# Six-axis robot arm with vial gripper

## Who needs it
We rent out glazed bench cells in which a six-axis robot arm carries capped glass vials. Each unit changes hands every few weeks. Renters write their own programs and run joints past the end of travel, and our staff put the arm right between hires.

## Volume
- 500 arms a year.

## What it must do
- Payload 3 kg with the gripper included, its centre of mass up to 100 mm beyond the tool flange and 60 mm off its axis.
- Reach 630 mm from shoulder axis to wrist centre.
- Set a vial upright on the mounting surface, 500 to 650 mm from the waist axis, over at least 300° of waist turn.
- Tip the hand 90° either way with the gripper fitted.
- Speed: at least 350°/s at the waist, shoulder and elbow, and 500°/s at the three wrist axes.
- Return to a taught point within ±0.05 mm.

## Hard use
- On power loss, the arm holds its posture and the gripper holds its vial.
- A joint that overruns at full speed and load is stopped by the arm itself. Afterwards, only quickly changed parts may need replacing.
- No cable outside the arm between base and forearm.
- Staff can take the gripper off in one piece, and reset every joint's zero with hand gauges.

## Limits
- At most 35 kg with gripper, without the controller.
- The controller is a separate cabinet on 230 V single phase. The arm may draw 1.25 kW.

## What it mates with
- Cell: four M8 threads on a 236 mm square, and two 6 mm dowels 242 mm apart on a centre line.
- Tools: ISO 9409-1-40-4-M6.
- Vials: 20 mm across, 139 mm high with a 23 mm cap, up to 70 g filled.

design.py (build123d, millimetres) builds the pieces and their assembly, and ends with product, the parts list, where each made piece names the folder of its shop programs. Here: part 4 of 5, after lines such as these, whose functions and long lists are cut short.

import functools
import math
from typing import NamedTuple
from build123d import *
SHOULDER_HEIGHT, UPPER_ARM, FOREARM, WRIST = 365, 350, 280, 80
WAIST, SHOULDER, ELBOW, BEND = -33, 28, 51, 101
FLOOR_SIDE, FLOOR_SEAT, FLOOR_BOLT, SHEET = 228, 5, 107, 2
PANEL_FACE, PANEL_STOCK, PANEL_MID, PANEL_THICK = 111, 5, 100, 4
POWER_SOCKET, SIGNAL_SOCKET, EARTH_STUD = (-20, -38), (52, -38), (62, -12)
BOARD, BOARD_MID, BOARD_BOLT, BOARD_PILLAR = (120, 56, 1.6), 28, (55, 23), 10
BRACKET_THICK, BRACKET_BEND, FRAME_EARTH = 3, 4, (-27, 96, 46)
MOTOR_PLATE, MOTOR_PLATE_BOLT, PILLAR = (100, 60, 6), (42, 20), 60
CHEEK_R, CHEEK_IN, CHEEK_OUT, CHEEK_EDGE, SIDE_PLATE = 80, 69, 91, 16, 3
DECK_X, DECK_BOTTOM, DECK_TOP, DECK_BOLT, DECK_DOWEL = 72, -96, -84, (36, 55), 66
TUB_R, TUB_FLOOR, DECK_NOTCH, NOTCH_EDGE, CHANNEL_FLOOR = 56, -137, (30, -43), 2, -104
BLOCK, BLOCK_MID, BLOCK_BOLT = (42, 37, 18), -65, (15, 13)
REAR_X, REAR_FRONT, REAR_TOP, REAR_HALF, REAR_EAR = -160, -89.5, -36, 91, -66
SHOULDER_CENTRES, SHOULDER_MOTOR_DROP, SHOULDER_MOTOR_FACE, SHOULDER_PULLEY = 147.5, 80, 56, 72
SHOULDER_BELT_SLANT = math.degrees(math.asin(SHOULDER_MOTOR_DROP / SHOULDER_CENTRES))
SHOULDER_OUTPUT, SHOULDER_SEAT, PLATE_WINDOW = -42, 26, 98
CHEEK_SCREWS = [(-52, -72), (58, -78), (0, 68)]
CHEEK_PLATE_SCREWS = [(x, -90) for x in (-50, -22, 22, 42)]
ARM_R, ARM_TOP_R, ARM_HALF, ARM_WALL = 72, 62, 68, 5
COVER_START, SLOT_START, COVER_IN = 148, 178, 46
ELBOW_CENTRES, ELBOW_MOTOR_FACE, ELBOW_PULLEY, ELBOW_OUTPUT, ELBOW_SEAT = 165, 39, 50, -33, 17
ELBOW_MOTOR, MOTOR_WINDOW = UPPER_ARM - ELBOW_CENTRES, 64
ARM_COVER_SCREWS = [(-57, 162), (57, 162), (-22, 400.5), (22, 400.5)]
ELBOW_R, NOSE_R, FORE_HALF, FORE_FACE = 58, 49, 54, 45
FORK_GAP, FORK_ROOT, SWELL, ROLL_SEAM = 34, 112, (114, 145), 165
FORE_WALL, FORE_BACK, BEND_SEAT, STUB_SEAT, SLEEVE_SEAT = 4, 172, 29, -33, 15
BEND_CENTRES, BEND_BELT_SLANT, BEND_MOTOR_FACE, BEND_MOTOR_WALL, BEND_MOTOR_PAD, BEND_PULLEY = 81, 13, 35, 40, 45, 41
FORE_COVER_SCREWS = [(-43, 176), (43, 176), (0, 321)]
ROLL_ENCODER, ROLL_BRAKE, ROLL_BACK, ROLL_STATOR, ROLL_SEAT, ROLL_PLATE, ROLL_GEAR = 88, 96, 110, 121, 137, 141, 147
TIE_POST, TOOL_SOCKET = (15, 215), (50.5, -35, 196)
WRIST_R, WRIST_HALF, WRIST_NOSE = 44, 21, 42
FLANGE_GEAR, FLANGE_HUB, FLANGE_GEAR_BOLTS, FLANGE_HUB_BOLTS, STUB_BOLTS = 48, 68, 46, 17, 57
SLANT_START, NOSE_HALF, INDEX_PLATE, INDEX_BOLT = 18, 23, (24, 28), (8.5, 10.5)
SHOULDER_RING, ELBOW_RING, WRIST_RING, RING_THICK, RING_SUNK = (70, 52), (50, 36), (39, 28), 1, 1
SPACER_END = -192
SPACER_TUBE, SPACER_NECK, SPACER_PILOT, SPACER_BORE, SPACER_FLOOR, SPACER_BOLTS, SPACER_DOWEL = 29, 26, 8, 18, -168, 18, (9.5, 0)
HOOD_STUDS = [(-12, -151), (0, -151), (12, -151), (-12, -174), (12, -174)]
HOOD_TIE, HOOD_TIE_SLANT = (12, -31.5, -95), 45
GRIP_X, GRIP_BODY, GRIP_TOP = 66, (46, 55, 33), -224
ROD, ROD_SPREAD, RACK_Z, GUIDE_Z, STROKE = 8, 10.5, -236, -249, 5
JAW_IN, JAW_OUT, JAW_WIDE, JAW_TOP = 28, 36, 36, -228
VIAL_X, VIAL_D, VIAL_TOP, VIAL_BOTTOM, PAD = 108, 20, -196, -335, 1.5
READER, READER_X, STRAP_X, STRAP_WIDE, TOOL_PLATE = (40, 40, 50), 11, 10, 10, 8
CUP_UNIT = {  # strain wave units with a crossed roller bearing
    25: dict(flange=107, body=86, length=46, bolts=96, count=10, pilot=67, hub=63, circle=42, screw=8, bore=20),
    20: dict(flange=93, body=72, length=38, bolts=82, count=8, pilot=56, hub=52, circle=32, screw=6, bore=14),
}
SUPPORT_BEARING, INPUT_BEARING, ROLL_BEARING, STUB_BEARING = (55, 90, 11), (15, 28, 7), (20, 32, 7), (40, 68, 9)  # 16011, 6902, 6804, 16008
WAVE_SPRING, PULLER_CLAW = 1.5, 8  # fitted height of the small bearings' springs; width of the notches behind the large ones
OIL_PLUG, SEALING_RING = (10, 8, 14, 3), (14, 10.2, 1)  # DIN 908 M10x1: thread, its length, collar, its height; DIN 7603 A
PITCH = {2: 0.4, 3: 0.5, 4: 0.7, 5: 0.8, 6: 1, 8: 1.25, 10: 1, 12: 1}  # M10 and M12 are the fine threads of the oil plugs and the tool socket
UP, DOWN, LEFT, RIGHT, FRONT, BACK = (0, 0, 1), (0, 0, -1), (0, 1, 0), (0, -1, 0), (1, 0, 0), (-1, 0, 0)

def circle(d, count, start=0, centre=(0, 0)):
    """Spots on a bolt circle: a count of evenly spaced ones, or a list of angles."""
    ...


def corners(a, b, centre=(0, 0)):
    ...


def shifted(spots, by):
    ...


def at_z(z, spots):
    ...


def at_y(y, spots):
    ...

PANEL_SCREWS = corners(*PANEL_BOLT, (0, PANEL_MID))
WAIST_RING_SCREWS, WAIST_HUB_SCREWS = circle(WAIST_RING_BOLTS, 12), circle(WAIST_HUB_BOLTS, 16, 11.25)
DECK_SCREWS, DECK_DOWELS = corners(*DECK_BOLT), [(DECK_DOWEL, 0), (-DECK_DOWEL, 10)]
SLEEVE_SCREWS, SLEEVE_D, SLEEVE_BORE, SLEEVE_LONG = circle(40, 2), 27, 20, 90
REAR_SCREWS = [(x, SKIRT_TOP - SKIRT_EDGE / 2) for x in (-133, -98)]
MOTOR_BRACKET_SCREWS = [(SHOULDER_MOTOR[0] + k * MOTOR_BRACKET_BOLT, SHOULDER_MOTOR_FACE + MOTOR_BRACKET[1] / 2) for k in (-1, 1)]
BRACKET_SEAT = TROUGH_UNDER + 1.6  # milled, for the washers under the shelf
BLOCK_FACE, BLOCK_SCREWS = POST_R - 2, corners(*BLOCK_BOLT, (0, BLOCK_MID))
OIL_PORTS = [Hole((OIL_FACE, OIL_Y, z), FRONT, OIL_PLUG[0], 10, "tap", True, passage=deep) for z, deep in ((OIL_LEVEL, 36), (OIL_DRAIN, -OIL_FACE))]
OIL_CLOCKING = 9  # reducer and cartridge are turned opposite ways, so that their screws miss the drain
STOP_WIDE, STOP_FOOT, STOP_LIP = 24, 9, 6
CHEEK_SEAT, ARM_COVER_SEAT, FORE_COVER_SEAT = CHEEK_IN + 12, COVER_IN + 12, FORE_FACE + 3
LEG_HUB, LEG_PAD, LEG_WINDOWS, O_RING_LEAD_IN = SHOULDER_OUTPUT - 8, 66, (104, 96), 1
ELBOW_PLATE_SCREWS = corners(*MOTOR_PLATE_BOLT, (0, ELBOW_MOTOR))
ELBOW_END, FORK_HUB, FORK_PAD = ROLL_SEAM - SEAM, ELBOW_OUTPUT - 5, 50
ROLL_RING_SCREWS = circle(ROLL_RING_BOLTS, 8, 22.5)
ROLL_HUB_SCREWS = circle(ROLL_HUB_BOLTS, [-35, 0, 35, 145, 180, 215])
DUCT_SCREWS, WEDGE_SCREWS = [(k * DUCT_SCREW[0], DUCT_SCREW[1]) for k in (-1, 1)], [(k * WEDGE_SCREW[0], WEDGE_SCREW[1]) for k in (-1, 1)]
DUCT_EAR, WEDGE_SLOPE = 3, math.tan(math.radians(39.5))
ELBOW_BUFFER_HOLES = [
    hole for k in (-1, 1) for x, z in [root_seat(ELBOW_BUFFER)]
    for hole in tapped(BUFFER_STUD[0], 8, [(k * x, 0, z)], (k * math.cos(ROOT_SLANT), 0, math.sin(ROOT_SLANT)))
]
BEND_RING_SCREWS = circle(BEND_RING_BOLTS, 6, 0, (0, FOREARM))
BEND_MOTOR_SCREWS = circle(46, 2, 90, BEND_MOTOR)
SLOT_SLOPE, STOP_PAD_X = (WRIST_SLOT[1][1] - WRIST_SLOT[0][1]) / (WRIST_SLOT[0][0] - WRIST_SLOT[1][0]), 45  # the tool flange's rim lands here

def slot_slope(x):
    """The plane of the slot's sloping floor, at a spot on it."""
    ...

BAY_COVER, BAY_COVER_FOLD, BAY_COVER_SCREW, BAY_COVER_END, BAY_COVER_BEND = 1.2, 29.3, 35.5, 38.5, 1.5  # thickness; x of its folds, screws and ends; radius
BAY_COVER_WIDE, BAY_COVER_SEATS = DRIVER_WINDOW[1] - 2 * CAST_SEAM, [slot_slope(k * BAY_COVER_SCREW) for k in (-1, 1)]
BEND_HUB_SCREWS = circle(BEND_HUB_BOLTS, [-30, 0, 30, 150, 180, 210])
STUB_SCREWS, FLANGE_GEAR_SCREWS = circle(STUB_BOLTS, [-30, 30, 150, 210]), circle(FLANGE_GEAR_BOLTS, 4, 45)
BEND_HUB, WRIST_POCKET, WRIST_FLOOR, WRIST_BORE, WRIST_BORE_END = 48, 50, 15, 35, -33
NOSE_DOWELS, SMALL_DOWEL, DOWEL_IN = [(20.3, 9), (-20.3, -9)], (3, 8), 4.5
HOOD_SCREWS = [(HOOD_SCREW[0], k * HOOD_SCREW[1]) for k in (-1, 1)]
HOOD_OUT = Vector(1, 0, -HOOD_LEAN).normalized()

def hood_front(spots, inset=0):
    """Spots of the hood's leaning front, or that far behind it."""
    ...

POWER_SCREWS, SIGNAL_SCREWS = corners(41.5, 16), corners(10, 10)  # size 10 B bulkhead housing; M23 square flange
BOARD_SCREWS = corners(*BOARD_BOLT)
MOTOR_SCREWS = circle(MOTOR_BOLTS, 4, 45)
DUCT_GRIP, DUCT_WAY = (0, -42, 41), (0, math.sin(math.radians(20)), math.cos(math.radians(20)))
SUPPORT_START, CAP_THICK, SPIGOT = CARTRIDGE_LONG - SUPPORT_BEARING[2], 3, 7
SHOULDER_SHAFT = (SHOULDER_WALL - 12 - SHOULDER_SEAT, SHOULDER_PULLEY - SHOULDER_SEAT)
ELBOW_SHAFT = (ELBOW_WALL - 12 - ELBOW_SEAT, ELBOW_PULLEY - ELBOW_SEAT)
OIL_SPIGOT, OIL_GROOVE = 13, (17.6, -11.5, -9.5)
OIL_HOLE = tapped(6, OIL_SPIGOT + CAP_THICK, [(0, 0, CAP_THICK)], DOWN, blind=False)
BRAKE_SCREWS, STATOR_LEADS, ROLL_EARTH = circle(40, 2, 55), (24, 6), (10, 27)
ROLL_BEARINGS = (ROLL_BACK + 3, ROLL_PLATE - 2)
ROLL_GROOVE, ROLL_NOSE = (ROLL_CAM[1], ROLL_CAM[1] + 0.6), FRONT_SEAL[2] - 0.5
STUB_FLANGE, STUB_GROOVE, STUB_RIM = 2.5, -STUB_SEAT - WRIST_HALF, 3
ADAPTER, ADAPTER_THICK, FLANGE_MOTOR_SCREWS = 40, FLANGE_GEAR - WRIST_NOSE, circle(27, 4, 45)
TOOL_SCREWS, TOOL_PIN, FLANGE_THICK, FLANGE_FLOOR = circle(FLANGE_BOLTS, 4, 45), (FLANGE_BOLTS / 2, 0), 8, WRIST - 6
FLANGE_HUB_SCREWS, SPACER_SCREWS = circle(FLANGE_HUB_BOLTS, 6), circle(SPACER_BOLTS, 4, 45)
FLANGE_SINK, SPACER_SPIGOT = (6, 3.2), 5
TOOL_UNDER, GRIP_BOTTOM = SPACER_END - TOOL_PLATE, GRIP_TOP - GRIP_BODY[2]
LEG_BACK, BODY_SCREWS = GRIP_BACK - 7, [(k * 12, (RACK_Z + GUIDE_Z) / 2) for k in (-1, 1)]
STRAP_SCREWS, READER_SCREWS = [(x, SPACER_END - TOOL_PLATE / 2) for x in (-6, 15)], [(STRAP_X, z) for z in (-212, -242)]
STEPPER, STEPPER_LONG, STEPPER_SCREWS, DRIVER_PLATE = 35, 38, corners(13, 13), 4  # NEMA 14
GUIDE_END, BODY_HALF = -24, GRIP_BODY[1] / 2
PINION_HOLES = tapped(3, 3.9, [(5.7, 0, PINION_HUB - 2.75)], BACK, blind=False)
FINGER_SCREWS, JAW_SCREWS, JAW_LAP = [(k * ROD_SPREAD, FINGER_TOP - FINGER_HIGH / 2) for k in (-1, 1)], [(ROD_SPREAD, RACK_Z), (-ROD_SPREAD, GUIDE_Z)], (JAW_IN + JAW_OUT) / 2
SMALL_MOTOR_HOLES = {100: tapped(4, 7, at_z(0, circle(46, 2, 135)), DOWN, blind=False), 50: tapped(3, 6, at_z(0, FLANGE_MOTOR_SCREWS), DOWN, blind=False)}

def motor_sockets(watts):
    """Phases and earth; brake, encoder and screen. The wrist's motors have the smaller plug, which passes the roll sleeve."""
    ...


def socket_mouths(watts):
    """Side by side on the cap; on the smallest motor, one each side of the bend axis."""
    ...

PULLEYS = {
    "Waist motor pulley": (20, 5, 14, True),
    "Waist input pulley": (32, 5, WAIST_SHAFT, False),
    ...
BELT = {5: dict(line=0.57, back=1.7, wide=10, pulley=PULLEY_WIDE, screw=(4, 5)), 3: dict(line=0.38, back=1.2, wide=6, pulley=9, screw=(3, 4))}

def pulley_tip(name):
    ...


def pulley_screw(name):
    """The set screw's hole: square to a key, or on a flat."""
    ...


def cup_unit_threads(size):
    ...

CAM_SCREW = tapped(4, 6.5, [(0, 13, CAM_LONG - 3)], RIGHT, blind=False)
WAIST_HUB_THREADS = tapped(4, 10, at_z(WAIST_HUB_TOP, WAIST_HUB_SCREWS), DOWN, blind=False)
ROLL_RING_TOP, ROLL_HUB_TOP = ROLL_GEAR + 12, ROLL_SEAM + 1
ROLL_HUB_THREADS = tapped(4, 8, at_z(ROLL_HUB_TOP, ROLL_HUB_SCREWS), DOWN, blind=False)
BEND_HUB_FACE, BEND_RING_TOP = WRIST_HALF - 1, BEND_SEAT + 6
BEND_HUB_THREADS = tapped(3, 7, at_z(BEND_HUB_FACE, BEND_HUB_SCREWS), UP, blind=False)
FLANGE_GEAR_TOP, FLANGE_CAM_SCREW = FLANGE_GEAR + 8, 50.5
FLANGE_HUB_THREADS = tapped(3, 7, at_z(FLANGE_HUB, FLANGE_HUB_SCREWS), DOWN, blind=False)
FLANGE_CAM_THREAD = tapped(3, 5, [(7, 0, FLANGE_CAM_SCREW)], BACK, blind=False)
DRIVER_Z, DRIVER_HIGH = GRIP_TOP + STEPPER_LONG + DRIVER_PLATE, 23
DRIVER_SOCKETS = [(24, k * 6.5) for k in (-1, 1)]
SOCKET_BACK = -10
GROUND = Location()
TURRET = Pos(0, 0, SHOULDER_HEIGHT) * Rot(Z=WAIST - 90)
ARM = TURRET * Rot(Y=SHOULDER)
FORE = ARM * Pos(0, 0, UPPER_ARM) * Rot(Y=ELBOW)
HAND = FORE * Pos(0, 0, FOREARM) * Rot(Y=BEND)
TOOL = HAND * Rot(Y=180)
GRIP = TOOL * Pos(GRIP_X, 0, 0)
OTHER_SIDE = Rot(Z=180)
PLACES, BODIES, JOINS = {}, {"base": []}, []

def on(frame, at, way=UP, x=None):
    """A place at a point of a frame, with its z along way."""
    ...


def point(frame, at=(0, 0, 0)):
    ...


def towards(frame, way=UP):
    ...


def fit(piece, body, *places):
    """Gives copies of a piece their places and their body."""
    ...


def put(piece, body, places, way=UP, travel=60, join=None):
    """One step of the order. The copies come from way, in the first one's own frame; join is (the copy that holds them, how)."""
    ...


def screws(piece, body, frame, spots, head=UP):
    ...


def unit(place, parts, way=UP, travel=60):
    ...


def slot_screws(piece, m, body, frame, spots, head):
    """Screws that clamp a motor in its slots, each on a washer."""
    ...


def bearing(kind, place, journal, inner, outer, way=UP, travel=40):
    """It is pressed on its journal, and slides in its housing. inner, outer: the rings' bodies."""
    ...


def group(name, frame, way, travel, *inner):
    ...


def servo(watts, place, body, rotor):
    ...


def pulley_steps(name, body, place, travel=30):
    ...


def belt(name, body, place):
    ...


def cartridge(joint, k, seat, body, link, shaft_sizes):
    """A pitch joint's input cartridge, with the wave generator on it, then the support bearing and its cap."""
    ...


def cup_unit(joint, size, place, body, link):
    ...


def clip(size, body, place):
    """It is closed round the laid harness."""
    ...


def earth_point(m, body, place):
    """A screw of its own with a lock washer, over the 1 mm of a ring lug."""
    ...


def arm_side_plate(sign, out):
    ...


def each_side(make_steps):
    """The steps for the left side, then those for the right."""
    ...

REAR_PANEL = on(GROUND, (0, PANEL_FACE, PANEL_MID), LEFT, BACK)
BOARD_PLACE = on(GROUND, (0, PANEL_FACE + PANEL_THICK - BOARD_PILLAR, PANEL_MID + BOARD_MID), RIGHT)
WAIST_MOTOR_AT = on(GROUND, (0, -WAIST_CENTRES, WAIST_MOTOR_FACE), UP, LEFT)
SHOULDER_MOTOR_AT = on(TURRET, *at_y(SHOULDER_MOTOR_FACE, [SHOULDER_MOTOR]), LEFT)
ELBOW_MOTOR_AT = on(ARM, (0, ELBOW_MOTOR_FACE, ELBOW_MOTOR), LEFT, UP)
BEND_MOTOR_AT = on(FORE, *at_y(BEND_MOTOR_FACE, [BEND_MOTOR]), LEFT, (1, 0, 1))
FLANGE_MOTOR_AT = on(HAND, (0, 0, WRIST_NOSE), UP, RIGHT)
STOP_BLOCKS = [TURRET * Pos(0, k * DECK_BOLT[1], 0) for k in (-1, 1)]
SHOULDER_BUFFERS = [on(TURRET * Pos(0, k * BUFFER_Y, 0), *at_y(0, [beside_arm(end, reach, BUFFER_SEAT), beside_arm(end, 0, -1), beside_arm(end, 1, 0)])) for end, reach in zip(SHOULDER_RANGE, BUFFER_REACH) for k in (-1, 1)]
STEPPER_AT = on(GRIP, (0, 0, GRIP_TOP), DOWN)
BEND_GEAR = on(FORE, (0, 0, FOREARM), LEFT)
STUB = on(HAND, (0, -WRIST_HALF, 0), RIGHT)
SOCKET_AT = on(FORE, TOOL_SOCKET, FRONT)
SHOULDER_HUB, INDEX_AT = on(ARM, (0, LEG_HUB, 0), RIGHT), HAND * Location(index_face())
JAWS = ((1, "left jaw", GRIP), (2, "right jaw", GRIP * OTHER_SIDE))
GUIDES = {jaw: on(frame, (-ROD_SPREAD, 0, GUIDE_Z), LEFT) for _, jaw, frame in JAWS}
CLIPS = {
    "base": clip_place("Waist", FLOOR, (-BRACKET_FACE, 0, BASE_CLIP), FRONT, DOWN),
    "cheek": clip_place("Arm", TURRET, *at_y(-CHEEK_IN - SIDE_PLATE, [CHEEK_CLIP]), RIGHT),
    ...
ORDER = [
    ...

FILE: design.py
    # Turret and shoulder
    *group(
        "turret", GROUND, UP, 60,
        put("Turret", "turret", TURRET),
        put("Dowel 6x12", "turret", [TURRET * Pos(x, y, DECK_BOTTOM - 6.5) for x, y in DECK_DOWELS], join=("Turret-1", "press")),
        *group(
            "shoulder motor", GROUND, UP, 80,
            put("Shoulder motor bracket", "turret", SHOULDER_MOTOR_AT),
            servo(400, SHOULDER_MOTOR_AT, "turret", "shoulder rotor"),
            screws("Cap screw M5x16", "turret", SHOULDER_MOTOR_AT, at_z(-7, MOTOR_SCREWS), DOWN),
            *pulley_steps("Shoulder motor pulley", "shoulder rotor", SHOULDER_MOTOR_AT * Pos(0, 0, SHOULDER_PULLEY - SHOULDER_MOTOR_FACE)),
        ),
        *slot_screws("Cap screw M5x16", 5, "turret", TURRET, at_z(BRACKET_SEAT, MOTOR_BRACKET_SCREWS), DOWN),
    ),
    screws("Cap screw M4x16", "turret", TURRET, at_z(TUB_FLOOR, WAIST_HUB_SCREWS)),
    put("Waist sleeve", "turret", TURRET * Pos(0, 0, TUB_FLOOR), travel=150),
    screws("Button screw M3x8", "turret", TURRET, at_z(TUB_FLOOR + CAP_THICK, SLEEVE_SCREWS)),
    *group(
        "shoulder post", GROUND, UP, 80,
        put("Shoulder post", "turret", TURRET),
        *cup_unit("Shoulder", 25, on(TURRET, (0, SHOULDER_OUTPUT, 0), LEFT) * Rot(Z=-OIL_CLOCKING), "turret", "upper arm"),
        put("Sealing ring", "turret", [on(TURRET, port.at, BACK) for port in OIL_PORTS], travel=10),
        put("Oil plug", "turret", [on(TURRET, port.point(-SEALING_RING[2]), BACK) for port in OIL_PORTS], travel=10),
        put("Mastering block", "turret", on(TURRET, (BLOCK_FACE, 0, BLOCK_MID), FRONT)),
        screws("Cap screw M4x20", "turret", TURRET, [(BLOCK_FACE + BLOCK[2] - 5, y, z) for y, z in BLOCK_SCREWS], FRONT),
    ),
    screws("Button screw M8x25", "turret", TURRET, [at for at in at_z(DECK_TOP, DECK_SCREWS) if at[0] > 0]),
    put("Stop block", "turret", STOP_BLOCKS),
    screws("Cap screw M8x35", "turret", TURRET, [at for at in at_z(DECK_TOP + STOP_FOOT, DECK_SCREWS) if at[0] < 0]),
    *[put("Shoulder buffer", "turret", place, join=(seat, "glue")) for place, seat in zip(SHOULDER_BUFFERS, ("Stop block-1", "Stop block-2", "Shoulder post-1", "Shoulder post-1"))],
    # Upper arm
    *group(
        "upper arm", ARM, UP, 170,
        put("Upper arm", "upper arm", ARM),
        put("Arch liner", "upper arm", ARM, DOWN, 190, join=("Upper arm-1", "glue")),
        put("Elbow liner", "upper arm", ARM * Pos(0, 0, UPPER_ARM), travel=100, join=("Upper arm-1", "glue")),
        *cup_unit("Elbow", 20, on(ARM, (0, ELBOW_OUTPUT, UPPER_ARM), LEFT), "upper arm", "elbow housing"),
    ),
    *group(
        "shoulder centring plate", SHOULDER_HUB, UP, 60,
        put("Shoulder centring plate", "upper arm", SHOULDER_HUB),
        put("Spigot O ring", "upper arm", SHOULDER_HUB * Pos(0, 0, sum(OIL_GROOVE[1:]) / 2), DOWN),
    ),
    screws("Cap screw M8x20", "upper arm", ARM, at_y(LEG_HUB - CAP_THICK, circle(CUP_UNIT[25]["circle"], 8, 22.5)), RIGHT),
    *cartridge("Shoulder", 1, on(TURRET, (0, SHOULDER_SEAT, 0), LEFT) * Rot(Z=OIL_CLOCKING), "turret", "upper arm", SHOULDER_SHAFT),
    screws("Button screw M6x8", "upper arm", SHOULDER_HUB, [OIL_HOLE[0].at]),  # seals the oil filler
    *each_side(lambda sign, out: [
        put("Cheek plate", "turret", on(TURRET, (0, sign * CHEEK_IN + SIDE_PLATE * (sign > 0), 0), RIGHT), (0, 0, -sign)),
        screws("Button screw M4x10", "turret", TURRET, at_y(sign * (CHEEK_IN + SIDE_PLATE), CHEEK_PLATE_SCREWS), out),
    ]),
    *pulley_steps("Shoulder input pulley", "shoulder input", on(TURRET, (0, SHOULDER_PULLEY, 0), LEFT) * Rot(Z=OIL_CLOCKING)),
    belt("Shoulder belt", "turret", on(TURRET, (0, SHOULDER_PULLEY, 0), LEFT) * Rot(Z=90 - SHOULDER_BELT_SLANT)),
    put("Edge guard", "turret", on(TURRET, (0, -CHEEK_IN, 0), RIGHT), join=("Cheek plate-2", "glue")),
    # Elbow housing with the roll drive
    *group(
        "elbow housing", FORE, UP, 140,
        put("Elbow housing", "elbow housing", FORE),
        *[put("Buffer", "elbow housing", on(FORE, hole.at, tuple(-Vector(hole.way)))) for hole in ELBOW_BUFFER_HOLES],
        *group(
            "roll module", FORE, UP, 100,
            put("Roll motor housing", "elbow housing", FORE),
            put("Roll stator", "elbow housing", FORE, join=("Roll motor housing-1", "glue")),
            put("Roll wave spring", "elbow housing", FORE * Pos(0, 0, ROLL_BEARINGS[0] - WAVE_SPRING)),
            *group(
                "roll rotor", FORE, UP, 80,
                put("Roll shaft", "roll rotor", FORE),
                put("Roll rotor", "roll rotor", FORE, join=("Roll shaft-1", "glue")),
                *[bearing("6804", FORE * Pos(0, 0, z), "Roll shaft-1", "roll rotor", "elbow housing", way) for z, way in zip(ROLL_BEARINGS, (DOWN, UP))],
            ),
            put("Roll bearing plate", "elbow housing", FORE),
            put("Roll rear seal", "elbow housing", FORE, join=("Roll bearing plate-1", "press")),
            put("Roll wave generator", "roll rotor", FORE, join=("Roll shaft-1", "press")),
            put("Roll circlip", "roll rotor", FORE * Pos(0, 0, ROLL_GROOVE[0]), join=("Roll shaft-1", "snap")),
            unit(FORE, [("Roll brake", "elbow housing"), ("Roll brake disc", "roll rotor")], DOWN),
            put("Roll encoder ring", "roll rotor", FORE, DOWN, join=("Roll shaft-1", "glue")),
            put("Roll encoder", "elbow housing", FORE, DOWN),
            screws("Cap screw M3x30", "elbow housing", FORE, at_z(ROLL_ENCODER, BRAKE_SCREWS), DOWN),
            *earth_point(3, "elbow housing", on(FORE, (*ROLL_EARTH, ROLL_BACK), DOWN)),
        ),
        unit(FORE, [("Roll circular spline", "elbow housing"), ("Roll flexspline", "forearm")]),
        screws("Cap screw M3x30", "elbow housing", FORE, at_z(ROLL_RING_TOP, ROLL_RING_SCREWS)),
        put("Roll front seal", "forearm", FORE, join=("Roll flexspline-1", "press")),
    ),
    put("Elbow centring plate", "elbow housing", on(FORE, (0, FORK_HUB, 0), RIGHT)),
    screws("Cap screw M6x16", "elbow housing", FORE, at_y(FORK_HUB - CAP_THICK, circle(CUP_UNIT[20]["circle"], 8, 22.5)), RIGHT),
    *cartridge("Elbow", 2, on(ARM, (0, ELBOW_SEAT, UPPER_ARM), LEFT), "upper arm", "elbow housing", ELBOW_SHAFT),
    *group(
        "elbow motor", ARM, LEFT, 150,
        put("Motor plate", "upper arm", on(ARM, (0, ELBOW_MOTOR_FACE, ELBOW_MOTOR), LEFT)),
        servo(200, ELBOW_MOTOR_AT, "upper arm", "elbow rotor"),
        screws("Cap screw M5x12", "upper arm", ELBOW_MOTOR_AT, at_z(-7, MOTOR_SCREWS), DOWN),
        *pulley_steps("Elbow motor pulley", "elbow rotor", ELBOW_MOTOR_AT * Pos(0, 0, ELBOW_PULLEY - ELBOW_MOTOR_FACE)),
    ),
    *slot_screws("Cap screw M5x16", 5, "upper arm", ARM, at_y(ELBOW_MOTOR_FACE + MOTOR_PLATE[2], ELBOW_PLATE_SCREWS), LEFT),
    *arm_side_plate(1, LEFT),
    *pulley_steps("Elbow input pulley", "elbow input", on(ARM, (0, ELBOW_PULLEY, UPPER_ARM), LEFT)),
    belt("Elbow belt", "upper arm", on(ARM, (0, ELBOW_PULLEY, UPPER_ARM), LEFT)),
    # Forearm and wrist
    put("Forearm", "forearm", FORE),
    screws("Button screw M4x12", "forearm", FORE, at_z(FORE_BACK, ROLL_HUB_SCREWS)),
    put("Roll sleeve", "forearm", FORE, travel=250, join=("Forearm-1", "snap")),
    *[put("Stop pad", "forearm", FORE * Location(slot_slope(k * STOP_PAD_X)), join=("Forearm-1", "glue")) for k in (-1, 1)],
    put("Bay cover", "forearm", FORE, travel=110),
    *[screws("Button screw M3x5", "forearm", FORE * Location(seat), [(0, 0, BAY_COVER)]) for seat in BAY_COVER_SEATS],
    unit(BEND_GEAR, [("Bend circular spline", "forearm"), ("Bend wave generator", "bend input"), ("Bend flexspline", "wrist")]),
    screws("Cap screw M3x12", "forearm", FORE, at_y(BEND_RING_TOP, BEND_RING_SCREWS), LEFT),
    {"group": "wrist housing", "steps": [
        put("Wrist housing", "wrist", HAND),
        put("Dowel 3x8", "wrist", [HAND * Pos(x, y, WRIST_NOSE - DOWEL_IN) for x, y in NOSE_DOWELS], join=("Wrist housing-1", "press")),
        put("Index plate", "wrist", INDEX_AT),
        screws("Cap screw M2x5", "wrist", INDEX_AT, at_z(SHEET, corners(*INDEX_BOLT))),
    ]},
    {"put": ["@wrist housing"], "path": [towards(FORE, RIGHT), towards(FORE, (0, 0, 110))]},
    screws("Cap screw M3x10", "wrist", HAND, at_y(WRIST_FLOOR, BEND_HUB_SCREWS), RIGHT),
    *group(
        "flange drive", HAND, UP, 110,
        put("Flange motor adapter", "wrist", HAND * Pos(0, 0, WRIST_NOSE)),
        servo(50, FLANGE_MOTOR_AT, "wrist", "flange rotor"),
        screws("Countersunk screw M3x10", "wrist", HAND, at_z(FLANGE_GEAR - 1, FLANGE_MOTOR_SCREWS)),
        put("Flange wave generator", "flange rotor", HAND * Rot(Z=-90)),
        screws("Set screw M3x4", "flange rotor", HAND, [(0, -6, FLANGE_CAM_SCREW)], RIGHT),
    ),
    unit(HAND, [("Flange circular spline", "wrist"), ("Flange flexspline", "tool")]),
    screws("Cap screw M3x20", "wrist", HAND, at_z(FLANGE_GEAR_TOP, FLANGE_GEAR_SCREWS)),
    put("Tool flange", "tool", HAND),
    screws("Cap screw M3x8", "tool", HAND, at_z(FLANGE_FLOOR - FLANGE_SINK[1], FLANGE_HUB_SCREWS)),
    put("Wrist stub", "wrist", STUB),
    screws("Countersunk screw M3x8", "wrist", STUB, at_z(STUB_FLANGE, STUB_SCREWS)),
    bearing("16008", on(HAND, (0, STUB_SEAT + STUB_BEARING[2], 0), RIGHT), "Wrist stub-1", "wrist", "forearm"),
    put("Circlip", "wrist", STUB * Pos(0, 0, STUB_GROOVE), join=("Wrist stub-1", "snap")),
    put("Tie post", "forearm", on(FORE, *at_y(BEND_MOTOR_FACE, [TIE_POST]), RIGHT), travel=100),
    put("Tool socket", "forearm", SOCKET_AT),
    servo(100, BEND_MOTOR_AT, "forearm", "bend rotor"),
    *slot_screws("Button screw M4x12", 4, "forearm", FORE, at_y(BEND_MOTOR_WALL, BEND_MOTOR_SCREWS), LEFT),
    *pulley_steps("Bend motor pulley", "bend rotor", BEND_MOTOR_AT * Pos(0, 0, BEND_PULLEY - BEND_MOTOR_FACE)),
    *pulley_steps("Bend input pulley", "bend input", BEND_GEAR * Pos(0, 0, BEND_PULLEY)),
    belt("Bend belt", "forearm", BEND_GEAR * Pos(0, 0, BEND_PULLEY) * Rot(Z=BEND_BELT_SLANT)),
    # Harnesses
    *group(
        "elbow duct", FORE, RIGHT, 30,
        put("Elbow cable duct", "elbow housing", FORE),
        put("Elbow duct lid", "elbow housing", FORE, FRONT, 20),
    ),
    screws("Countersunk screw M3x8", "elbow housing", FORE, at_y(-FORE_FACE, DUCT_SCREWS), RIGHT),
    *arm_side_plate(-1, RIGHT),
    put("Edge guard", "upper arm", on(ARM, (0, -COVER_IN, UPPER_ARM), RIGHT), join=("Arm side plate-2", "glue")),
    *clip("Waist", "base", CLIPS["base"]),
    *clip("Arm", "turret", CLIPS["cheek"]),
    *clip("Motor", "turret", CLIPS["motor"]),
    *clip("Arm", "upper arm", CLIPS["leg"]),
    *clip("Arm", "upper arm", CLIPS["arm"]),
    # Connector plate and covers
    {"group": "roll motor cover", "steps": [
        put("Roll motor cover", "elbow housing", FORE),
        put("Threaded insert", "elbow housing", [on(FORE, at, RIGHT) for at in at_y(-FORK_GAP, WEDGE_SCREWS)], join=("Roll motor cover-1", "press")),  # knurled, and set in hot
    ]},
    {"put": ["@roll motor cover"], "path": [towards(FORE, LEFT), towards(FORE, (-120, 0, -120 * WEDGE_SLOPE))]},
    screws("Countersunk screw M3x16", "elbow housing", FORE, at_y(-FORE_FACE, WEDGE_SCREWS), RIGHT),
    *earth_point(4, "base", on(GROUND, FRAME_EARTH, LEFT)),
    *group(
        "connector plate", GROUND, LEFT, 80,
        put("Connector plate", "base", REAR_PANEL),
        put("Board standoff", "base", [on(REAR_PANEL, at, DOWN) for at in at_z(PANEL_THICK, shifted(BOARD_SCREWS, (0, BOARD_MID)))], DOWN, join=("Connector plate-1", "press")),  # self-clinching
        put("Power socket", "base", REAR_PANEL * Pos(*POWER_SOCKET, PANEL_THICK)),
        screws("Button screw M4x8", "base", REAR_PANEL, at_z(PANEL_THICK + 4, shifted(POWER_SCREWS, POWER_SOCKET))),
        put("Signal socket", "base", REAR_PANEL * Pos(*SIGNAL_SOCKET, PANEL_THICK)),
        screws("Button screw M3x6", "base", REAR_PANEL, at_z(PANEL_THICK + 3, shifted(SIGNAL_SCREWS, SIGNAL_SOCKET))),
        *earth_point(4, "base", on(REAR_PANEL, (*EARTH_STUD, 0), DOWN)),
        put("Battery board", "base", BOARD_PLACE),
        screws("Button screw M3x6", "base", BOARD_PLACE, at_z(BOARD[2], BOARD_SCREWS)),
    ),
    screws("Button screw M4x10", "base", GROUND, at_y(PANEL_FACE + PANEL_THICK, PANEL_SCREWS), LEFT),
    {"put": fit("Rear housing", "turret", TURRET), "path": [towards(TURRET, (0, 0, 6)), towards(TURRET, (-4, 0, 80))]},
    *each_side(lambda sign, out: [
        screws("Button screw M3x8", "turret", TURRET, at_y(sign * REAR_HALF, REAR_SCREWS), out),
        put("Left cheek cover" if sign > 0 else "Right cheek cover", "turret", TURRET, out),
        screws("Button screw M3x12", "turret", TURRET, at_y(sign * CHEEK_SEAT, CHEEK_SCREWS), out),
        put("Arm cover", "upper arm", ARM if sign > 0 else ARM * OTHER_SIDE, LEFT),
        screws("Button screw M3x12", "upper arm", ARM, at_y(sign * ARM_COVER_SEAT, ARM_COVER_SCREWS), out),
    ]),
    *each_side(lambda sign, out: [
        put("Forearm cover", "forearm", FORE if sign > 0 else FORE * OTHER_SIDE, LEFT),
        screws("Button screw M3x8", "forearm", FORE, at_y(sign * FORE_COVER_SEAT, FORE_COVER_SCREWS), out),
        put("Shoulder bezel", "turret", on(TURRET, (0, sign * (CHEEK_OUT - RING_SUNK), 0), out), join=("Left cheek cover-1" if sign > 0 else "Right cheek cover-1", "glue")),
        put("Elbow bezel", "upper arm", on(ARM, (0, sign * (ARM_HALF - RING_SUNK), UPPER_ARM), out), join=("Arm cover-1" if sign > 0 else "Arm cover-2", "glue")),
        put("Wrist bezel", "forearm", on(FORE, (0, sign * (FORE_HALF - RING_SUNK), FOREARM), out), join=("Forearm cover-1" if sign > 0 else "Forearm cover-2", "glue")),
    ]),
    # Tool
    put("Dowel 6x12", "tool", HAND * Pos(*TOOL_PIN, WRIST - 6), join=("Tool flange-1", "press")),
    put("Tool spacer", "tool", TOOL, DOWN),
    screws("Cap screw M6x16", "tool", HAND, at_z(WRIST + FLANGE_THICK, TOOL_SCREWS)),
    *group(
        "tool hood", TOOL, DOWN, 150,
        put("Tool hood", "tool", TOOL),
        put("Hood bracket", "tool", TOOL, travel=140),
        screws("Button screw M3x5", "tool", TOOL, hood_front(HOOD_STUDS), tuple(HOOD_OUT)),
    ),
    *group(
        "gripper bracket", TOOL, DOWN, 60,
        put("Gripper bracket", "tool", TOOL),
        put("Dowel 3x8", "tool", TOOL * Pos(*SPACER_DOWEL, SPACER_END - DOWEL_IN), join=("Gripper bracket-1", "press")),
    ),
    screws("Cap screw M4x12", "tool", TOOL, at_z(TOOL_UNDER + 4, SPACER_SCREWS), DOWN),
    screws("Cap screw M3x10", "tool", TOOL, at_z(TOOL_UNDER + 3, HOOD_SCREWS), DOWN),
    *group(
        "gripper", TOOL, FRONT, 80,
        put("Gripper body", "tool", GRIP),
        *[s for _, jaw, frame in JAWS for s in (
            put("Jaw spring", "tool", GUIDES[jaw] * Pos(0, 0, GUIDE_END), DOWN),
            put("Guide rod", jaw, GUIDES[jaw], DOWN, 70),
            put("Gripper rack", jaw, on(frame, (ROD_SPREAD, 0, RACK_Z), LEFT), UP, 70),
        )],
        *group(
            "gripper motor", TOOL, UP, 40,
            unit(STEPPER_AT, [("Gripper motor", "tool"), ("Gripper motor rotor", "pinion")]),
            put("Gripper pinion", "pinion", GRIP, DOWN),
            screws("Set screw M3x4", "pinion", GRIP, [(6, 0, PINION_HOLES[0].at[2])], FRONT),
        ),
        put("Driver plate", "tool", GRIP * Pos(0, 0, DRIVER_Z - DRIVER_PLATE)),
        put("Gripper driver", "tool", GRIP * Pos(0, 0, DRIVER_Z)),
        screws("Cap screw M3x50", "tool", GRIP, at_z(DRIVER_Z + 3, STEPPER_SCREWS)),
        *[s for k, jaw, frame in JAWS for finger in [GRIP * Pos(0, 0, FINGER_SCREWS[0][1]) * Rot(X=180 * (k - 1))] for s in (
            put("Gripper jaw", jaw, frame, LEFT),
            screws("Cap screw M4x10", jaw, frame, at_y(JAW_LAP, JAW_SCREWS), LEFT),
            put("Gripper finger", jaw, finger, LEFT),
            screws("Button screw M3x8", jaw, frame, at_y(JAW_OUT, FINGER_SCREWS), LEFT),
            put("Finger pad", jaw, finger, UP if k == 2 else DOWN, join=(f"Gripper finger-{k}", "glue")),
        )],
    ),
    screws("Cap screw M4x10", "tool", TOOL, [(LEG_BACK + 4, y, z) for y, z in BODY_SCREWS], BACK),
    *each_side(lambda sign, out: [
        put("Reader strap", "tool", on(TOOL, (0, sign * READER[1] / 2 + SHEET * (sign > 0), 0), RIGHT), (0, 0, -sign)),
        screws("Button screw M3x6", "tool", TOOL, at_y(sign * (READER[1] / 2 + SHEET), STRAP_SCREWS), out),
    ]),
    put("Code reader", "tool", TOOL, DOWN),
    *each_side(lambda sign, out: [screws("Button screw M3x6", "tool", TOOL, at_y(sign * (READER[1] / 2 + SHEET), READER_SCREWS), out)]),
    put("Vial", "tool", TOOL * Pos(VIAL_X, 0, 0), DOWN, 100),
    put("Vial cap", "tool", TOOL * Pos(VIAL_X, 0, 0), travel=25, join=("Vial-1", "press")),
]

# The reducers' outputs stand turned with their links.
PLACES["Waist circular spline"] = [Rot(Z=WAIST - 90)]
PLACES["Shoulder flexspline"] = [on(ARM, (0, SHOULDER_OUTPUT, 0), LEFT)]
PLACES["Elbow flexspline"] = [on(FORE, (0, ELBOW_OUTPUT, 0), LEFT)]
PLACES["Bend flexspline"] = [on(HAND, (0, 0, 0), LEFT)]

# ---------------------------------------------------------------- wiring
# The controller stands in a cabinet of its own, with the six drives, the brake outputs and the two-channel stop circuit that cuts them.
# Rails, all from the controller through the base's two sockets:
#   motor phases 200 V: waist and shoulder 2.6 A (7.8 A peak), elbow 1.4 A, roll and bend 0.9 A, flange 0.6 A; each from its own drive; power socket
#   brakes 24 V: 0.35 A each at axes 1 to 3, 0.25 A at axes 4 to 6; each from its own output; power socket
#   encoders 5 V, 6 x 0.1 A: signal socket, then the battery board's fuse; back-up 3.6 V from the board's two cells
#   encoder data: one screened RS-485 pair from each encoder to its drive; signal socket
#   tool 24 V, 1.2 A, fused at 2 A in the controller, and RS-485: signal socket, tool socket under the forearm, tool loop, gripper driver, and from there the code reader
#   earth: from the power socket's first-make contact to the connector plate and the base; in each motor's lead to its case, and so its link
# Past the power socket, the 200 V circuits have plugs of their own throughout. Every single wire is fine-stranded and insulated for 600 V.
# Each data pair's screen has a drain wire, with a pin of its own in every plug as far as its encoder or the gripper driver. The drains are earthed on the signal socket's shell.
# The harness parts in the base, so that the waist's belt slips off it, and under the right arm cover. Its wires lie loose where they twist in the sleeves, and in braid where they pass an edge.


def held(name, copy):
    return {"by": copy, "at": point(CLIPS[name]), "along": towards(CLIPS[name])}


def end(copy, by, frame, at, out, row=None, **more):
    return {"on": copy, "by": by, "at": point(frame, at), "out": towards(frame, out), **({"row": towards(frame, row)} if row else {}), **more}


def motor_plugs(axis, watts, copy, place):
    """m: phases and earth; e: brake, encoder and screen."""
    return {f"{name}{axis}": end(f"Servo motor {watts} W-{copy}", by, place, mouth, FRONT, LEFT) for name, by, mouth in zip("me", motor_sockets(watts), socket_mouths(watts))}


INLINE = {  # plug pairs: housing, body, frame, place, way out of the half nearer the controller, row
    "phases": ("Micro-Fit 2x12", "base", GROUND, (50, 45, 22), FRONT, LEFT),
    "brakes": ("Micro-Fit 2x6", "base", GROUND, (50, 50, 40), FRONT, LEFT),
    "data": ("DF11 2x12", "base", GROUND, (-50, 50, 25), BACK, LEFT),
    "fore phases": ("Micro-Fit 2x6", "upper arm", ARM, (42, -56, 226), DOWN, FRONT),
    "fore signals": ("DF11 2x15", "upper arm", ARM, (12, -55, 244), DOWN, FRONT),
    "m4": ("Micro-Fit 2x2", "elbow housing", FORE, (27, -10, 103), RIGHT, UP),
    "b4": ("Micro-Fit 2x1", "elbow housing", FORE, (-27, -10, 103), RIGHT, UP),
}


def inline(name, other, sign=1, **more):
    """A half of a plug pair, whose mate is on the other harness; -1 for the half further from the controller."""
    by, body, frame, at, out, row = INLINE[name]
    return {name: {"by": by, "at": point(frame, at), "out": towards(frame, Vector(out) * sign), "row": towards(frame, row), "body": body, "mates": f"{other}.{name}", **more}}


def wires(kinds, a, b):
    """kinds: net, gauge, colour, amps. a, b: an end and the first of its pins."""
    return [[net, f"{a[0]}.{a[1] + k}", f"{b[0]}.{b[1] + k}", f"AWG{gauge} {colour} PTFE flex 600 V", *amps] for k, (net, gauge, colour, *amps) in enumerate(kinds)]


def pair(net, a, b, mm2=0.05, d=1.2):
    """a, b: an end, the pins of its two cores, and that of the screen's drain."""
    kinds = (f"{net}+", "blue", 0.05), (f"{net}-", "violet", 0.05), ("SCREEN", "grey", 0)
    cores = [[name, str(i), str(k), colour, amps] for (name, colour, amps), i, k in zip(kinds, a[1:], b[1:])]
    return {"kind": f"2x{mm2} spiral-screened twisted pair with drain wire, FEP torsion robot cable", "d": d, "from": a[0], "to": b[0], "cores": cores}


def pair_pins(plug, first):
    return plug, first, first + 1, first + 2


def phases(axis):
    gauge, amps = [(22, 2.6), (22, 2.6), (24, 1.4), (26, 0.9), (26, 0.9), (26, 0.6)][axis - 1]
    return [(f"{net}{axis}", gauge, colour, amps) for net, colour in zip("UVW", ("red", "white", "black"))] + [("PE", 20, "green-yellow")]


def brake(axis):
    return [(f"BRAKE{axis}{sign}", 28, colour, 0.35 if axis < 4 else 0.25) for sign, colour in zip("+-", ("yellow", "grey"))]


def fore_pin(axis):
    """The first of an outer axis's pins in the signal plug: brake, encoder's supply, data, screen. The tool's follow as axis 7."""
    return 8 * (axis - 4) + 1


BUS_PINS, TOOL_PIN_1 = (2, 4, 5), fore_pin(7)  # on M12 and M8, pin 1 is +24 V, pin 3 is 0 V and pin 5 the screen
TOOL_FEED, TOOL_DATA = ("data", 19), pair_pins("data", 21)
ENCODER_SUPPLY = [("+5V", 28, "red", 0.1), ("GND", 28, "black", 0.1), ("VBAT", 28, "orange", 0.1)]
TOOL_SUPPLY = [("TOOL_24V", 26, "brown", 1.2), ("TOOL_0V", 26, "blue", 1.2)]
POWER_WIRES = [["PE", "power.PE", f"{stud}.1", "AWG18 green-yellow PTFE flex 600 V"] for stud in ("plate", "frame")]
SIGNAL_WIRES = wires([("+5V_IN", 24, "red", 0.6), ("GND", 24, "black", 0.6), ("BAT_SENSE", 24, "orange", 0.01)], ("signal", 13), ("feed", 1)) + wires(TOOL_SUPPLY, ("signal", 16), TOOL_FEED)
SIGNAL_CABLES = [pair("TOOL_BUS", ("signal", 18, 19, "shell"), TOOL_DATA)]
ARM_WIRES = wires(TOOL_SUPPLY, TOOL_FEED, ("fore signals", TOOL_PIN_1))
ARM_CABLES = [pair("TOOL_BUS", TOOL_DATA, pair_pins("fore signals", TOOL_PIN_1 + 2))]
FORE_WIRES = [wire for k, kind in enumerate(TOOL_SUPPLY) for wire in wires([kind], ("fore signals", TOOL_PIN_1 + k), ("tool", 1 + 2 * k))]
FORE_CABLES = [pair("TOOL_BUS", pair_pins("fore signals", TOOL_PIN_1 + 2), ("tool", *BUS_PINS))]
for axis in range(1, 7):
    data, twos, phase_pins, data_pins = f"DATA{axis}", (2 * axis - 1, 2 * axis), ("phases", 4 * axis - 3), pair_pins("data", 3 * axis - 2)
    motor, (plug, pin) = ((f"m{axis}", 1), (f"e{axis}", 1)) if axis < 4 else (("fore phases", 4 * axis - 15), ("fore signals", fore_pin(axis)))
    POWER_WIRES += wires(phases(axis), ("power", 4 * axis - 3), phase_pins) + wires(brake(axis), ("power", 30 + twos[0]), ("brakes", twos[0]))  # an empty row parts phases from brakes
    SIGNAL_CABLES += [pair(data, ("signal", *twos, "shell"), data_pins)]
    ARM_WIRES += wires(phases(axis), phase_pins, motor) + wires(brake(axis), ("brakes", twos[0]), (plug, pin))
    ARM_WIRES += [wire for k, source in enumerate((*twos, 12 + axis)) for wire in wires([ENCODER_SUPPLY[k]], ("backup", source), (plug, pin + 2 + k))]
    ARM_CABLES += [pair(data, data_pins, pair_pins(plug, pin + 5))]
    if axis > 3:
        brake_plug, first = ("b4", 1) if axis == 4 else (f"e{axis}", 3)
        FORE_WIRES += wires(phases(axis), motor, (f"m{axis}", 1)) + wires(brake(axis), (plug, pin), (brake_plug, 1)) + wires(ENCODER_SUPPLY, (plug, pin + 2), (f"e{axis}", first))
        FORE_CABLES += [pair(data, pair_pins(plug, pin + 5), pair_pins(f"e{axis}", first + 3))]

TOOL_SLACK = [(-66, -92, -130), (-58, -70, -225), (-35, -45, -220), (-20, -38, -140)]  # hangs behind the hood, for bend and flange
TOOL_LOOP = [(55, -38, -54), (108, -28, -36), (114, -16, -80)]
TOOL_CORES = [("TOOL_24V", "brown"), ("TOOL_BUS+", "white"), ("TOOL_0V", "blue"), ("TOOL_BUS-", "black")]
DRIVER_TOP = DRIVER_Z + DRIVER_HIGH


def braid(*via):
    return {"via": list(via), "cover": "braid"}


HARNESSES = [
    {
        "name": "Roll motor lead",
        "after": "@roll module",
        "ends": {
            "unit": end("Roll stator-1", "lead", FORE, (*STATOR_LEADS, ROLL_STATOR), DOWN, LEFT, pitch=0.9),
            "earth": end("Earth screw M3-1", "ring M3", FORE, (*ROLL_EARTH, ROLL_BACK), (0.94, -0.34, 0), DOWN),
            **inline("m4", "Forearm", -1, fitted_in_place=True),
        },
        "runs": [["unit", 27, "m4"], ["earth", 30, "m4"]],
        "wires": wires(phases(4)[:3], ("unit", 1), ("m4", 1)) + wires(phases(4)[3:], ("earth", 1), ("m4", 4)),
    },
    {
        "name": "Roll brake lead",
        "after": "@roll module",
        "ends": {"unit": end("Roll brake-1", "lead", FORE, (-18, 15.9, ROLL_BRAKE + 6), (-0.75, 0.66, 0), UP, pitch=1), **inline("b4", "Forearm", -1)},
        "runs": [["unit", 27, "b4"]],
        "wires": wires(brake(4), ("unit", 1), ("b4", 1)),
    },
    {
        "name": "Power tail",
        "after": "Battery board-1",
        "ends": {
            "power": end("Power socket-1", "solder", REAR_PANEL, (*POWER_SOCKET, PANEL_THICK + SOCKET_BACK), DOWN, FRONT, pitch=1.5),
            "plate": end("Earth screw M4-2", "ring M4", REAR_PANEL, (*EARTH_STUD, 0), BACK, DOWN),
            "frame": end("Earth screw M4-1", "ring M4", GROUND, FRAME_EARTH, UP, LEFT),
            **inline("phases", "Arm"),
            **inline("brakes", "Arm"),
        },
        "runs": [["power", 125, [60, 78, 40], [80, 58, 24], "phases"], ["power", 105, [55, 76, 58], [76, 60, 44], "brakes"], ["power", 95, "plate"], ["power", 100, [0, 78, 72], [-22, 88, 82], "frame"]],
        "wires": POWER_WIRES,
    },
    {
        "name": "Signal tail",
        "after": "Battery board-1",
        "ends": {
            "signal": end("Signal socket-1", "solder", REAR_PANEL, (*SIGNAL_SOCKET, PANEL_THICK + SOCKET_BACK), DOWN, FRONT, pitch=0.9),
            "feed": {"board": "Battery board-1", "ref": "J1"},
            **inline("data", "Arm"),
        },
        "runs": [["signal", 85, "feed"], ["signal", 95, [-66, 78, 48], [-78, 58, 28], "data"]],
        "wires": SIGNAL_WIRES,
        "cables": SIGNAL_CABLES,
    },
    {
        "name": "Arm",
        "after": "Edge guard-2",
        "ends": {
            **inline("phases", "Power tail", -1),
            **inline("brakes", "Power tail", -1),
            **inline("data", "Signal tail", -1),
            "backup": {"board": "Battery board-1", "ref": "J2"},
            **motor_plugs(1, 400, 1, WAIST_MOTOR_AT),
            **motor_plugs(2, 400, 2, SHOULDER_MOTOR_AT),
            **motor_plugs(3, 200, 1, ELBOW_MOTOR_AT),
            **inline("fore phases", "Forearm"),
            **inline("fore signals", "Forearm"),
        },
        "holds": {
            "split": {"at": [0, 24, 22], "along": [0, 1, 0]},
            "base": held("base", "Waist cable clip-1"),
            "tub": {"at": point(TURRET, (0, -32, -103)), "along": towards(TURRET, RIGHT)},
            "cheek": held("cheek", "Arm cable clip-1"),
            "motor": held("motor", "Motor cable clip-1"),
            "leg": held("leg", "Arm cable clip-2"),
        },
        "runs": [
            ["phases", 50, "split"],
            ["brakes", 60, "split"],
            ["data", 55, "split"],
            ["backup", 145, [-25, 55, 90], [-5, 55, 40], "split"],
            ["split", 100, [-28, 0, 22], [-20, -28, 26], "m1"],
            ["split", 105, [28, 0, 22], [20, -28, 26], "e1"],
            ["split", 41, "base"],
            ["base", 226, [0, 0, 160], [0, 0, 230], "tub"],
            braid("tub", 75, point(TURRET, (-6, -66, -99)), "motor"),
            braid("tub", 75, point(TURRET, (2, -66, -94)), "cheek"),
            braid("motor", 91, point(TURRET, (-84, -81, -90)), point(TURRET, (-97, -70, -90)), point(TURRET, (-101, -57, -89)), "m2"),
            braid("motor", 95, point(TURRET, (-84, -81, -81)), point(TURRET, (-98, -70, -76)), point(TURRET, (-104, -57, -73)), "e2"),
            braid("cheek", 280, point(TURRET, (0, -74, -10)), point(ARM, (8, -58, 40)), point(ARM, (32, -55, 120)), "leg"),
            ["leg", 70, point(ARM, (25, -59, 214)), "m3"],
            ["leg", 90, point(ARM, (18, -59, 218)), "e3"],
            ["leg", 32, "fore phases"],
            ["leg", 68, "fore signals"],
        ],
        "wires": ARM_WIRES,
        "cables": ARM_CABLES,
    },
    {
        "name": "Forearm",
        "after": "Bend belt-1",
        "ends": {
            **inline("fore phases", "Arm", -1),
            **inline("fore signals", "Arm", -1),
            **inline("m4", "Roll motor lead"),
            **inline("b4", "Roll brake lead"),
            "e4": end("Roll encoder-1", "JST GH 6", FORE, (0, -24, ROLL_ENCODER + 6), RIGHT, FRONT),
            **motor_plugs(5, 100, 1, BEND_MOTOR_AT),
            **motor_plugs(6, 50, 1, FLANGE_MOTOR_AT),
            "tool": end("Tool socket-1", "solder", SOCKET_AT, (0, 0, -6), DOWN, FRONT, pitch=1, fitted_in_place=True),
        },
        "holds": {
            "arm": held("arm", "Arm cable clip-3"),
            "duct": {"by": "Elbow cable duct-1", "at": point(FORE, DUCT_GRIP), "along": towards(FORE, DUCT_WAY)},
            "roll": {"at": point(FORE, (3, -38.5, 80)), "along": towards(FORE)},
            "axis": {"tie": "Tie post-1", "at": point(FORE, (TIE_POST[0] - 7, 0, TIE_POST[1] - 2)), "along": towards(FORE, (0, -0.5, 0.866))},
            "post": {"tie": "Tie post-1", "at": point(FORE, (TIE_POST[0] - 3, -22, TIE_POST[1] + 6.5)), "along": towards(FORE, RIGHT)},
        },
        "runs": [
            ["fore phases", 55, point(ARM, (36, -56, 251)), "arm"],
            ["fore signals", 25, "arm"],
            braid("arm", 126, point(ARM, (2, -57, 325)), point(FORE, (-2, -55, 8)), "duct"),
            ["duct", 41, point(FORE, (3.5, -39.5, 60)), "roll"],
            ["roll", 50, point(FORE, (16, -30, 99)), "m4"],
            ["roll", 54, point(FORE, (-14, -30, 99)), "b4"],
            ["roll", 21, "e4"],
            ["duct", 210, point(FORE, (-2.5, -39.5, 66)), point(FORE, (0, -22, 80)), point(FORE, (0, 0, 95)), point(FORE, (0, 0, 175)), "axis", 26, "post"],
            ["post", 34, "m5"],
            ["post", 43, "e5"],
            ["post", 60, point(FORE, (22, -42, 204)), "tool"],
            ["post", 95, point(FORE, (24, -40, 244)), point(FORE, (18, -41, 272)), "m6"],
            ["post", 100, point(FORE, (18, -40, 244)), point(FORE, (12, -41, 270)), "e6"],
        ],
        "wires": FORE_WIRES,
        "cables": FORE_CABLES,
    },
    {
        "name": "Tool loop",
        "ends": {"arm": end("Tool socket-1", "M12 5", SOCKET_AT, (0, 0, 6), UP, exit=towards(FORE, RIGHT)), "driver": end("Gripper driver-1", "M8 5", GRIP, (*DRIVER_SOCKETS[0], DRIVER_TOP), UP)},
        "holds": {"hood": {"tie": "Tool hood-1", "at": point(TOOL * Pos(0, -2.7, 0), HOOD_TIE), "along": towards(TOOL * Rot(Y=-HOOD_TIE_SLANT), FRONT)}},
        "runs": [{"via": ["arm", 380, *[point(TOOL, at) for at in TOOL_SLACK], "hood", 232, *[point(TOOL, at) for at in TOOL_LOOP], "driver"], "cover": "spiral"}],
        "wires": [["TOOL_24V", "arm.1", "driver.1", "AWG22 brown silicone flex", 1.2], ["TOOL_0V", "arm.3", "driver.3", "AWG22 blue silicone flex", 1.2]],
        "cables": [pair("TOOL_BUS", ("arm", *BUS_PINS), ("driver", *BUS_PINS), 0.08, 1.4)],
    },
    {
        "name": "Reader lead",
        "ends": {"driver": end("Gripper driver-1", "M8 4", GRIP, (*DRIVER_SOCKETS[1], DRIVER_TOP), UP), "reader": end("Code reader-1", "lead", TOOL, (READER_X + 12, -READER[1] / 2, -232), RIGHT)},
        "holds": {"motor": {"tie": "Gripper motor-1", "at": point(GRIP, (6, -STEPPER / 2 - 2.5, GRIP_TOP + 26)), "along": towards(GRIP, DOWN)}},
        "runs": [["driver", 180, point(TOOL, (100, -8, -92)), point(TOOL, (102, -36, -108)), point(TOOL, (82, -34, -155)), "motor", 100, point(TOOL, (50, -50, -220)), point(TOOL, (28, -45, -230)), "reader"]],
        "cables": [{"kind": "2x2x0.14 black cable", "d": 4.5, "from": "driver", "to": "reader", "cores": [[net, str(k), str(k), colour, 0.2] for k, (net, colour) in enumerate(TOOL_CORES, 1)]}],
    },
]

# ---------------------------------------------------------------- bill of materials

RED, GREY, BLACK, IVORY = "#c0281e paint", "#8b8984 paint", "#18181a paint", "#ecdcc0 plastic"
CAST, BAR, PLATE, STEEL = "aluminium A356", "aluminium 6061-T6", "aluminium 5052-H32", "steel C45"  # the castings are treated to T6 before milling

MADE = {
    "Base": (CAST, GREY),
    "Base cover": ("stainless steel 304", "stainless steel"),
    "Cable bracket": ("stainless steel 304", "stainless steel"),
    "Connector plate": (PLATE, "aluminium"),
    "Battery board": ("FR4", "green plastic"),
    "Stop dog": ("alloy steel 42CrMo4", "blackened steel"),
    "Waist plate": (BAR, GREY),
    "Motor plate": (BAR, "aluminium"),
    "Waist sleeve": ("acetal (POM)", "white plastic"),
    "Turret": (CAST, RED),
    "Shoulder motor bracket": (BAR, "aluminium"),
    "Shoulder post": (CAST, BLACK),
    "Mastering block": (BAR, "#3c3c3e paint"),
    "Stop block": (BAR, BLACK),
    "Cheek plate": (PLATE, RED),
    "Edge guard": ("PA12", "black plastic"),
    "Left cheek cover": ("ABS", RED),
    "Right cheek cover": ("ABS", RED),
    "Rear housing": ("ABS", RED),
    "Shoulder bezel": ("ABS", IVORY),
    "Input housing": (BAR, "aluminium"),
    "Bearing cap": (PLATE, "aluminium"),
    "Shoulder input shaft": (STEEL, "steel"),
    "Elbow input shaft": (STEEL, "steel"),
    "Shoulder centring plate": (STEEL, "blackened steel"),
    "Elbow centring plate": (STEEL, "blackened steel"),
    "Upper arm": (CAST, GREY),
    "Arch liner": ("ABS", "black plastic"),
    "Elbow liner": ("ABS", "black plastic"),
    "Arm side plate": (PLATE, RED),
    "Arm cover": ("ABS", RED),
    "Elbow bezel": ("ABS", IVORY),
    "Elbow housing": (CAST, RED),
    "Elbow cable duct": ("PA12", RED),
    "Roll motor cover": ("PA12", "black plastic"),
    "Roll motor housing": (BAR, "aluminium"),
    "Roll bearing plate": (BAR, "aluminium"),
    "Roll shaft": (STEEL, "steel"),
    "Roll sleeve": ("acetal (POM)", "white plastic"),
    "Forearm": (CAST, RED),
    "Bay cover": (PLATE, BLACK),
    "Forearm cover": ("ABS", RED),
    "Wrist bezel": ("ABS", IVORY),
    "Wrist housing": (BAR, BLACK),
    "Index plate": (PLATE, BLACK),
    "Wrist stub": (BAR, "aluminium"),
    "Flange motor adapter": (BAR, BLACK),
    "Tool flange": ("stainless steel 303", "stainless steel"),
    "Tool spacer": (BAR, "aluminium"),
    "Tool hood": ("TPU", "black plastic"),
    "Hood bracket": (PLATE, "aluminium"),
    "Gripper bracket": (BAR, "aluminium"),
    "Reader strap": (PLATE, "aluminium"),
    "Gripper body": (BAR, "aluminium"),
    "Gripper rack": ("stainless steel 303", "stainless steel"),
    "Guide rod": ("stainless steel 303", "stainless steel"),
    "Jaw spring": ("stainless steel 304", "stainless steel"),
    "Gripper pinion": ("brass C360", "brass"),
    "Driver plate": (PLATE, "aluminium"),
    "Gripper jaw": (BAR, "aluminium"),
    "Gripper finger": (BAR, "aluminium"),
    "Shoulder buffer": ("TPU", "black rubber"),
    "Elbow duct lid": ("PA12", RED),
}


def thread(male, d, start, end):
    return {"male": male, "d": d, "pitch": PITCH[d], "from": list(start), "to": list(end)}


def bought(name, grams, finish="steel", holes=(), material="steel", **more):
    threads = [thread(False, h.d, h.at, h.point(h.depth)) for h in holes] + more.pop("threads", [])
    return {"bought": name, "grams": grams, "finish": finish, "material": material, **({"threads": threads} if threads else {}), **more}


def pillar_threads(m, long, stud):
    return [thread(True, m, (0, 0, 0), (0, 0, -stud)), thread(False, m, (0, 0, long), (0, 0, long - 12))]


GEAR = {  # of these types, with input shafts and hub threads to order; their teeth, rollers, O-rings and grease aren't drawn
    "Waist": "strain wave reducer SHG-25-50-2UH, size 25, 50:1, hollow, sealed, with crossed roller bearing",
    "Shoulder": "strain wave reducer CSG-25-80-2UH, size 25, 80:1, oil-lubricated for 7500 rpm, sealed, with crossed roller bearing",
    "Elbow": "strain wave reducer CSG-20-50-2UH, size 20, 50:1, sealed, with crossed roller bearing",
    "Roll": "strain wave reducer SHD-17-50-2SH, size 17, 50:1, hollow, with sealed crossed roller bearing",
    "Bend": "strain wave reducer SHD-14-80-2UH, size 14, 80:1, sealed, with input shaft and crossed roller bearing",
    "Flange": "strain wave reducer CSF-11-50-2XH-F, size 11, 50:1, sealed, with crossed roller bearing",
}
MOTOR = {  # built-in types, with sockets in place of leads
    400: ("AC servo motor 400 W 200 V 1.27 N m, 60 square, with 24 V brake 1.3 N m and 17-bit absolute encoder", 1350, 250),
    200: ("AC servo motor 200 W 200 V 0.64 N m, 60 square, with 24 V brake 1.3 N m and 17-bit absolute encoder", 1030, 170),
    100: ("AC servo motor 100 W 200 V 0.32 N m, 40 square, with 24 V brake 0.3 N m and 17-bit absolute encoder", 470, 70),
    50: ("AC servo motor 50 W 200 V 0.12 N m, wound for 8000 rpm, 28 square, with 24 V brake 0.16 N m and 17-bit absolute encoder", 210, 30),
}
FRAMELESS = "frameless servo motor 100 W 200 V 0.32 N m, 60 x 16"
BRAKE, ENCODER = "spring-applied brake 24 V 0.3 N m, bore 20", "hollow absolute multi-turn encoder, 17 bit, bore 18"
GRIPPER_MOTOR = "stepper motor NEMA 14, 0.2 N m, with encoder"

PIECES = {name: {"folder": name.lower().replace(" ", "_"), "material": material, "finish": finish} for name, (material, finish) in MADE.items()}
PIECES["Arch liner"]["flexible"] = PIECES["Elbow liner"]["flexible"] = True
for kind, standard in {"Cap screw": "ISO4762", "Button screw": "ISO7380", "Countersunk screw": "ISO10642", "Set screw": "ISO4026", "Dowel": "ISO2338"}.items():
    PIECES |= {name: {"bought": f"{standard} {name.split(',')[0].split()[-1]}"} for name in PLACES if name.startswith(kind)}
for watts, (name, case, rotor) in MOTOR.items():
    PIECES |= {f"Servo motor {watts} W": bought(name, case, BLACK, SMALL_MOTOR_HOLES.get(watts, ())), f"Servo rotor {watts} W": bought(name, rotor)}
for name, (teeth, pitch, bore, flanged) in PULLEYS.items():
    grams = round(0.0085 * (pulley_tip(name) ** 2 - bore**2 / 4) * BELT[pitch]["pulley"])
    PIECES[name] = bought(f"timing pulley HTD {pitch}M, {teeth} teeth, bore {bore}", grams, "aluminium", pulley_screw(name), "aluminium")
for part, share in (("inner", 0.4), ("outer", 0.6)):
    PIECES |= {f"Bearing {kind} {part} ring": bought(f"sealed ball bearing {kind}-2RS C3", grams * share) for kind, grams in (("6902", 16), ("6002", 30), ("6804", 18), ("16011", 260), ("16008", 125))}
PIECES |= {
    "Waist flexspline": bought(GEAR["Waist"], 950),
    "Waist circular spline": bought(GEAR["Waist"], 750, holes=WAIST_HUB_THREADS),
    "Waist wave generator": bought(GEAR["Waist"], 370),
    "Shoulder circular spline": bought(GEAR["Shoulder"], 1000),
    "Shoulder flexspline": bought(GEAR["Shoulder"], 330, holes=cup_unit_threads(25)),
    "Shoulder wave generator": bought(GEAR["Shoulder"], 170, holes=CAM_SCREW),
    "Elbow circular spline": bought(GEAR["Elbow"], 650),
    "Elbow flexspline": bought(GEAR["Elbow"], 220, holes=cup_unit_threads(20)),
    "Elbow wave generator": bought(GEAR["Elbow"], 110, holes=CAM_SCREW),
    "Roll circular spline": bought(GEAR["Roll"], 170),
    "Roll flexspline": bought(GEAR["Roll"], 200, holes=ROLL_HUB_THREADS),
    "Roll wave generator": bought(GEAR["Roll"], 50),
    "Bend circular spline": bought(GEAR["Bend"], 200),
    "Bend flexspline": bought(GEAR["Bend"], 140, holes=BEND_HUB_THREADS),
    "Bend wave generator": bought(GEAR["Bend"], 50),
    "Flange circular spline": bought(GEAR["Flange"], 90),
    "Flange flexspline": bought(GEAR["Flange"], 40, holes=FLANGE_HUB_THREADS),
    "Flange wave generator": bought(GEAR["Flange"], 20, holes=FLANGE_CAM_THREAD),
    "Roll stator": bought(FRAMELESS, 190, "copper"),
    "Roll rotor": bought(FRAMELESS, 70),
    "Roll brake": bought(BRAKE, 100, BLACK),
    "Roll brake disc": bought(BRAKE, 15),
    "Roll encoder": bought(ENCODER, 20, "black plastic", material="aluminium"),
    "Roll encoder ring": bought(ENCODER, 10),
    "Waist belt": bought("timing belt HTD 260-5M-10", 11, "black rubber", material="rubber"),
    "Shoulder belt": bought("timing belt HTD 405-5M-10", 16, "black rubber", material="rubber"),
    "Elbow belt": bought("timing belt HTD 450-5M-10", 18, "black rubber", material="rubber"),
    "Bend belt": bought("timing belt HTD 240-3M-6", 4, "black rubber", material="rubber"),
    "Parallel key": bought("parallel key DIN 6885 A 5x5x12", 2),
    "Lip seal": bought("radial shaft seal 15x26x7 NBR", 4, "black rubber", material="rubber NBR"),
    "Roll rear seal": bought("radial shaft seal 20x28x4 FKM", 3, "black rubber", material="rubber FKM"),
    "Roll front seal": bought("radial shaft seal 18x24x3 FKM", 1, "black rubber", material="rubber FKM"),
    "Input wave spring": bought("bearing preload wave spring for a 28 bore, 40 N", 0.4, material="spring steel", flexible=True),
    "Roll wave spring": bought("bearing preload wave spring for a 32 bore, 65 N", 0.4, material="spring steel", flexible=True),
    "O ring": {"bought": "ORING 64.5x1.5"},
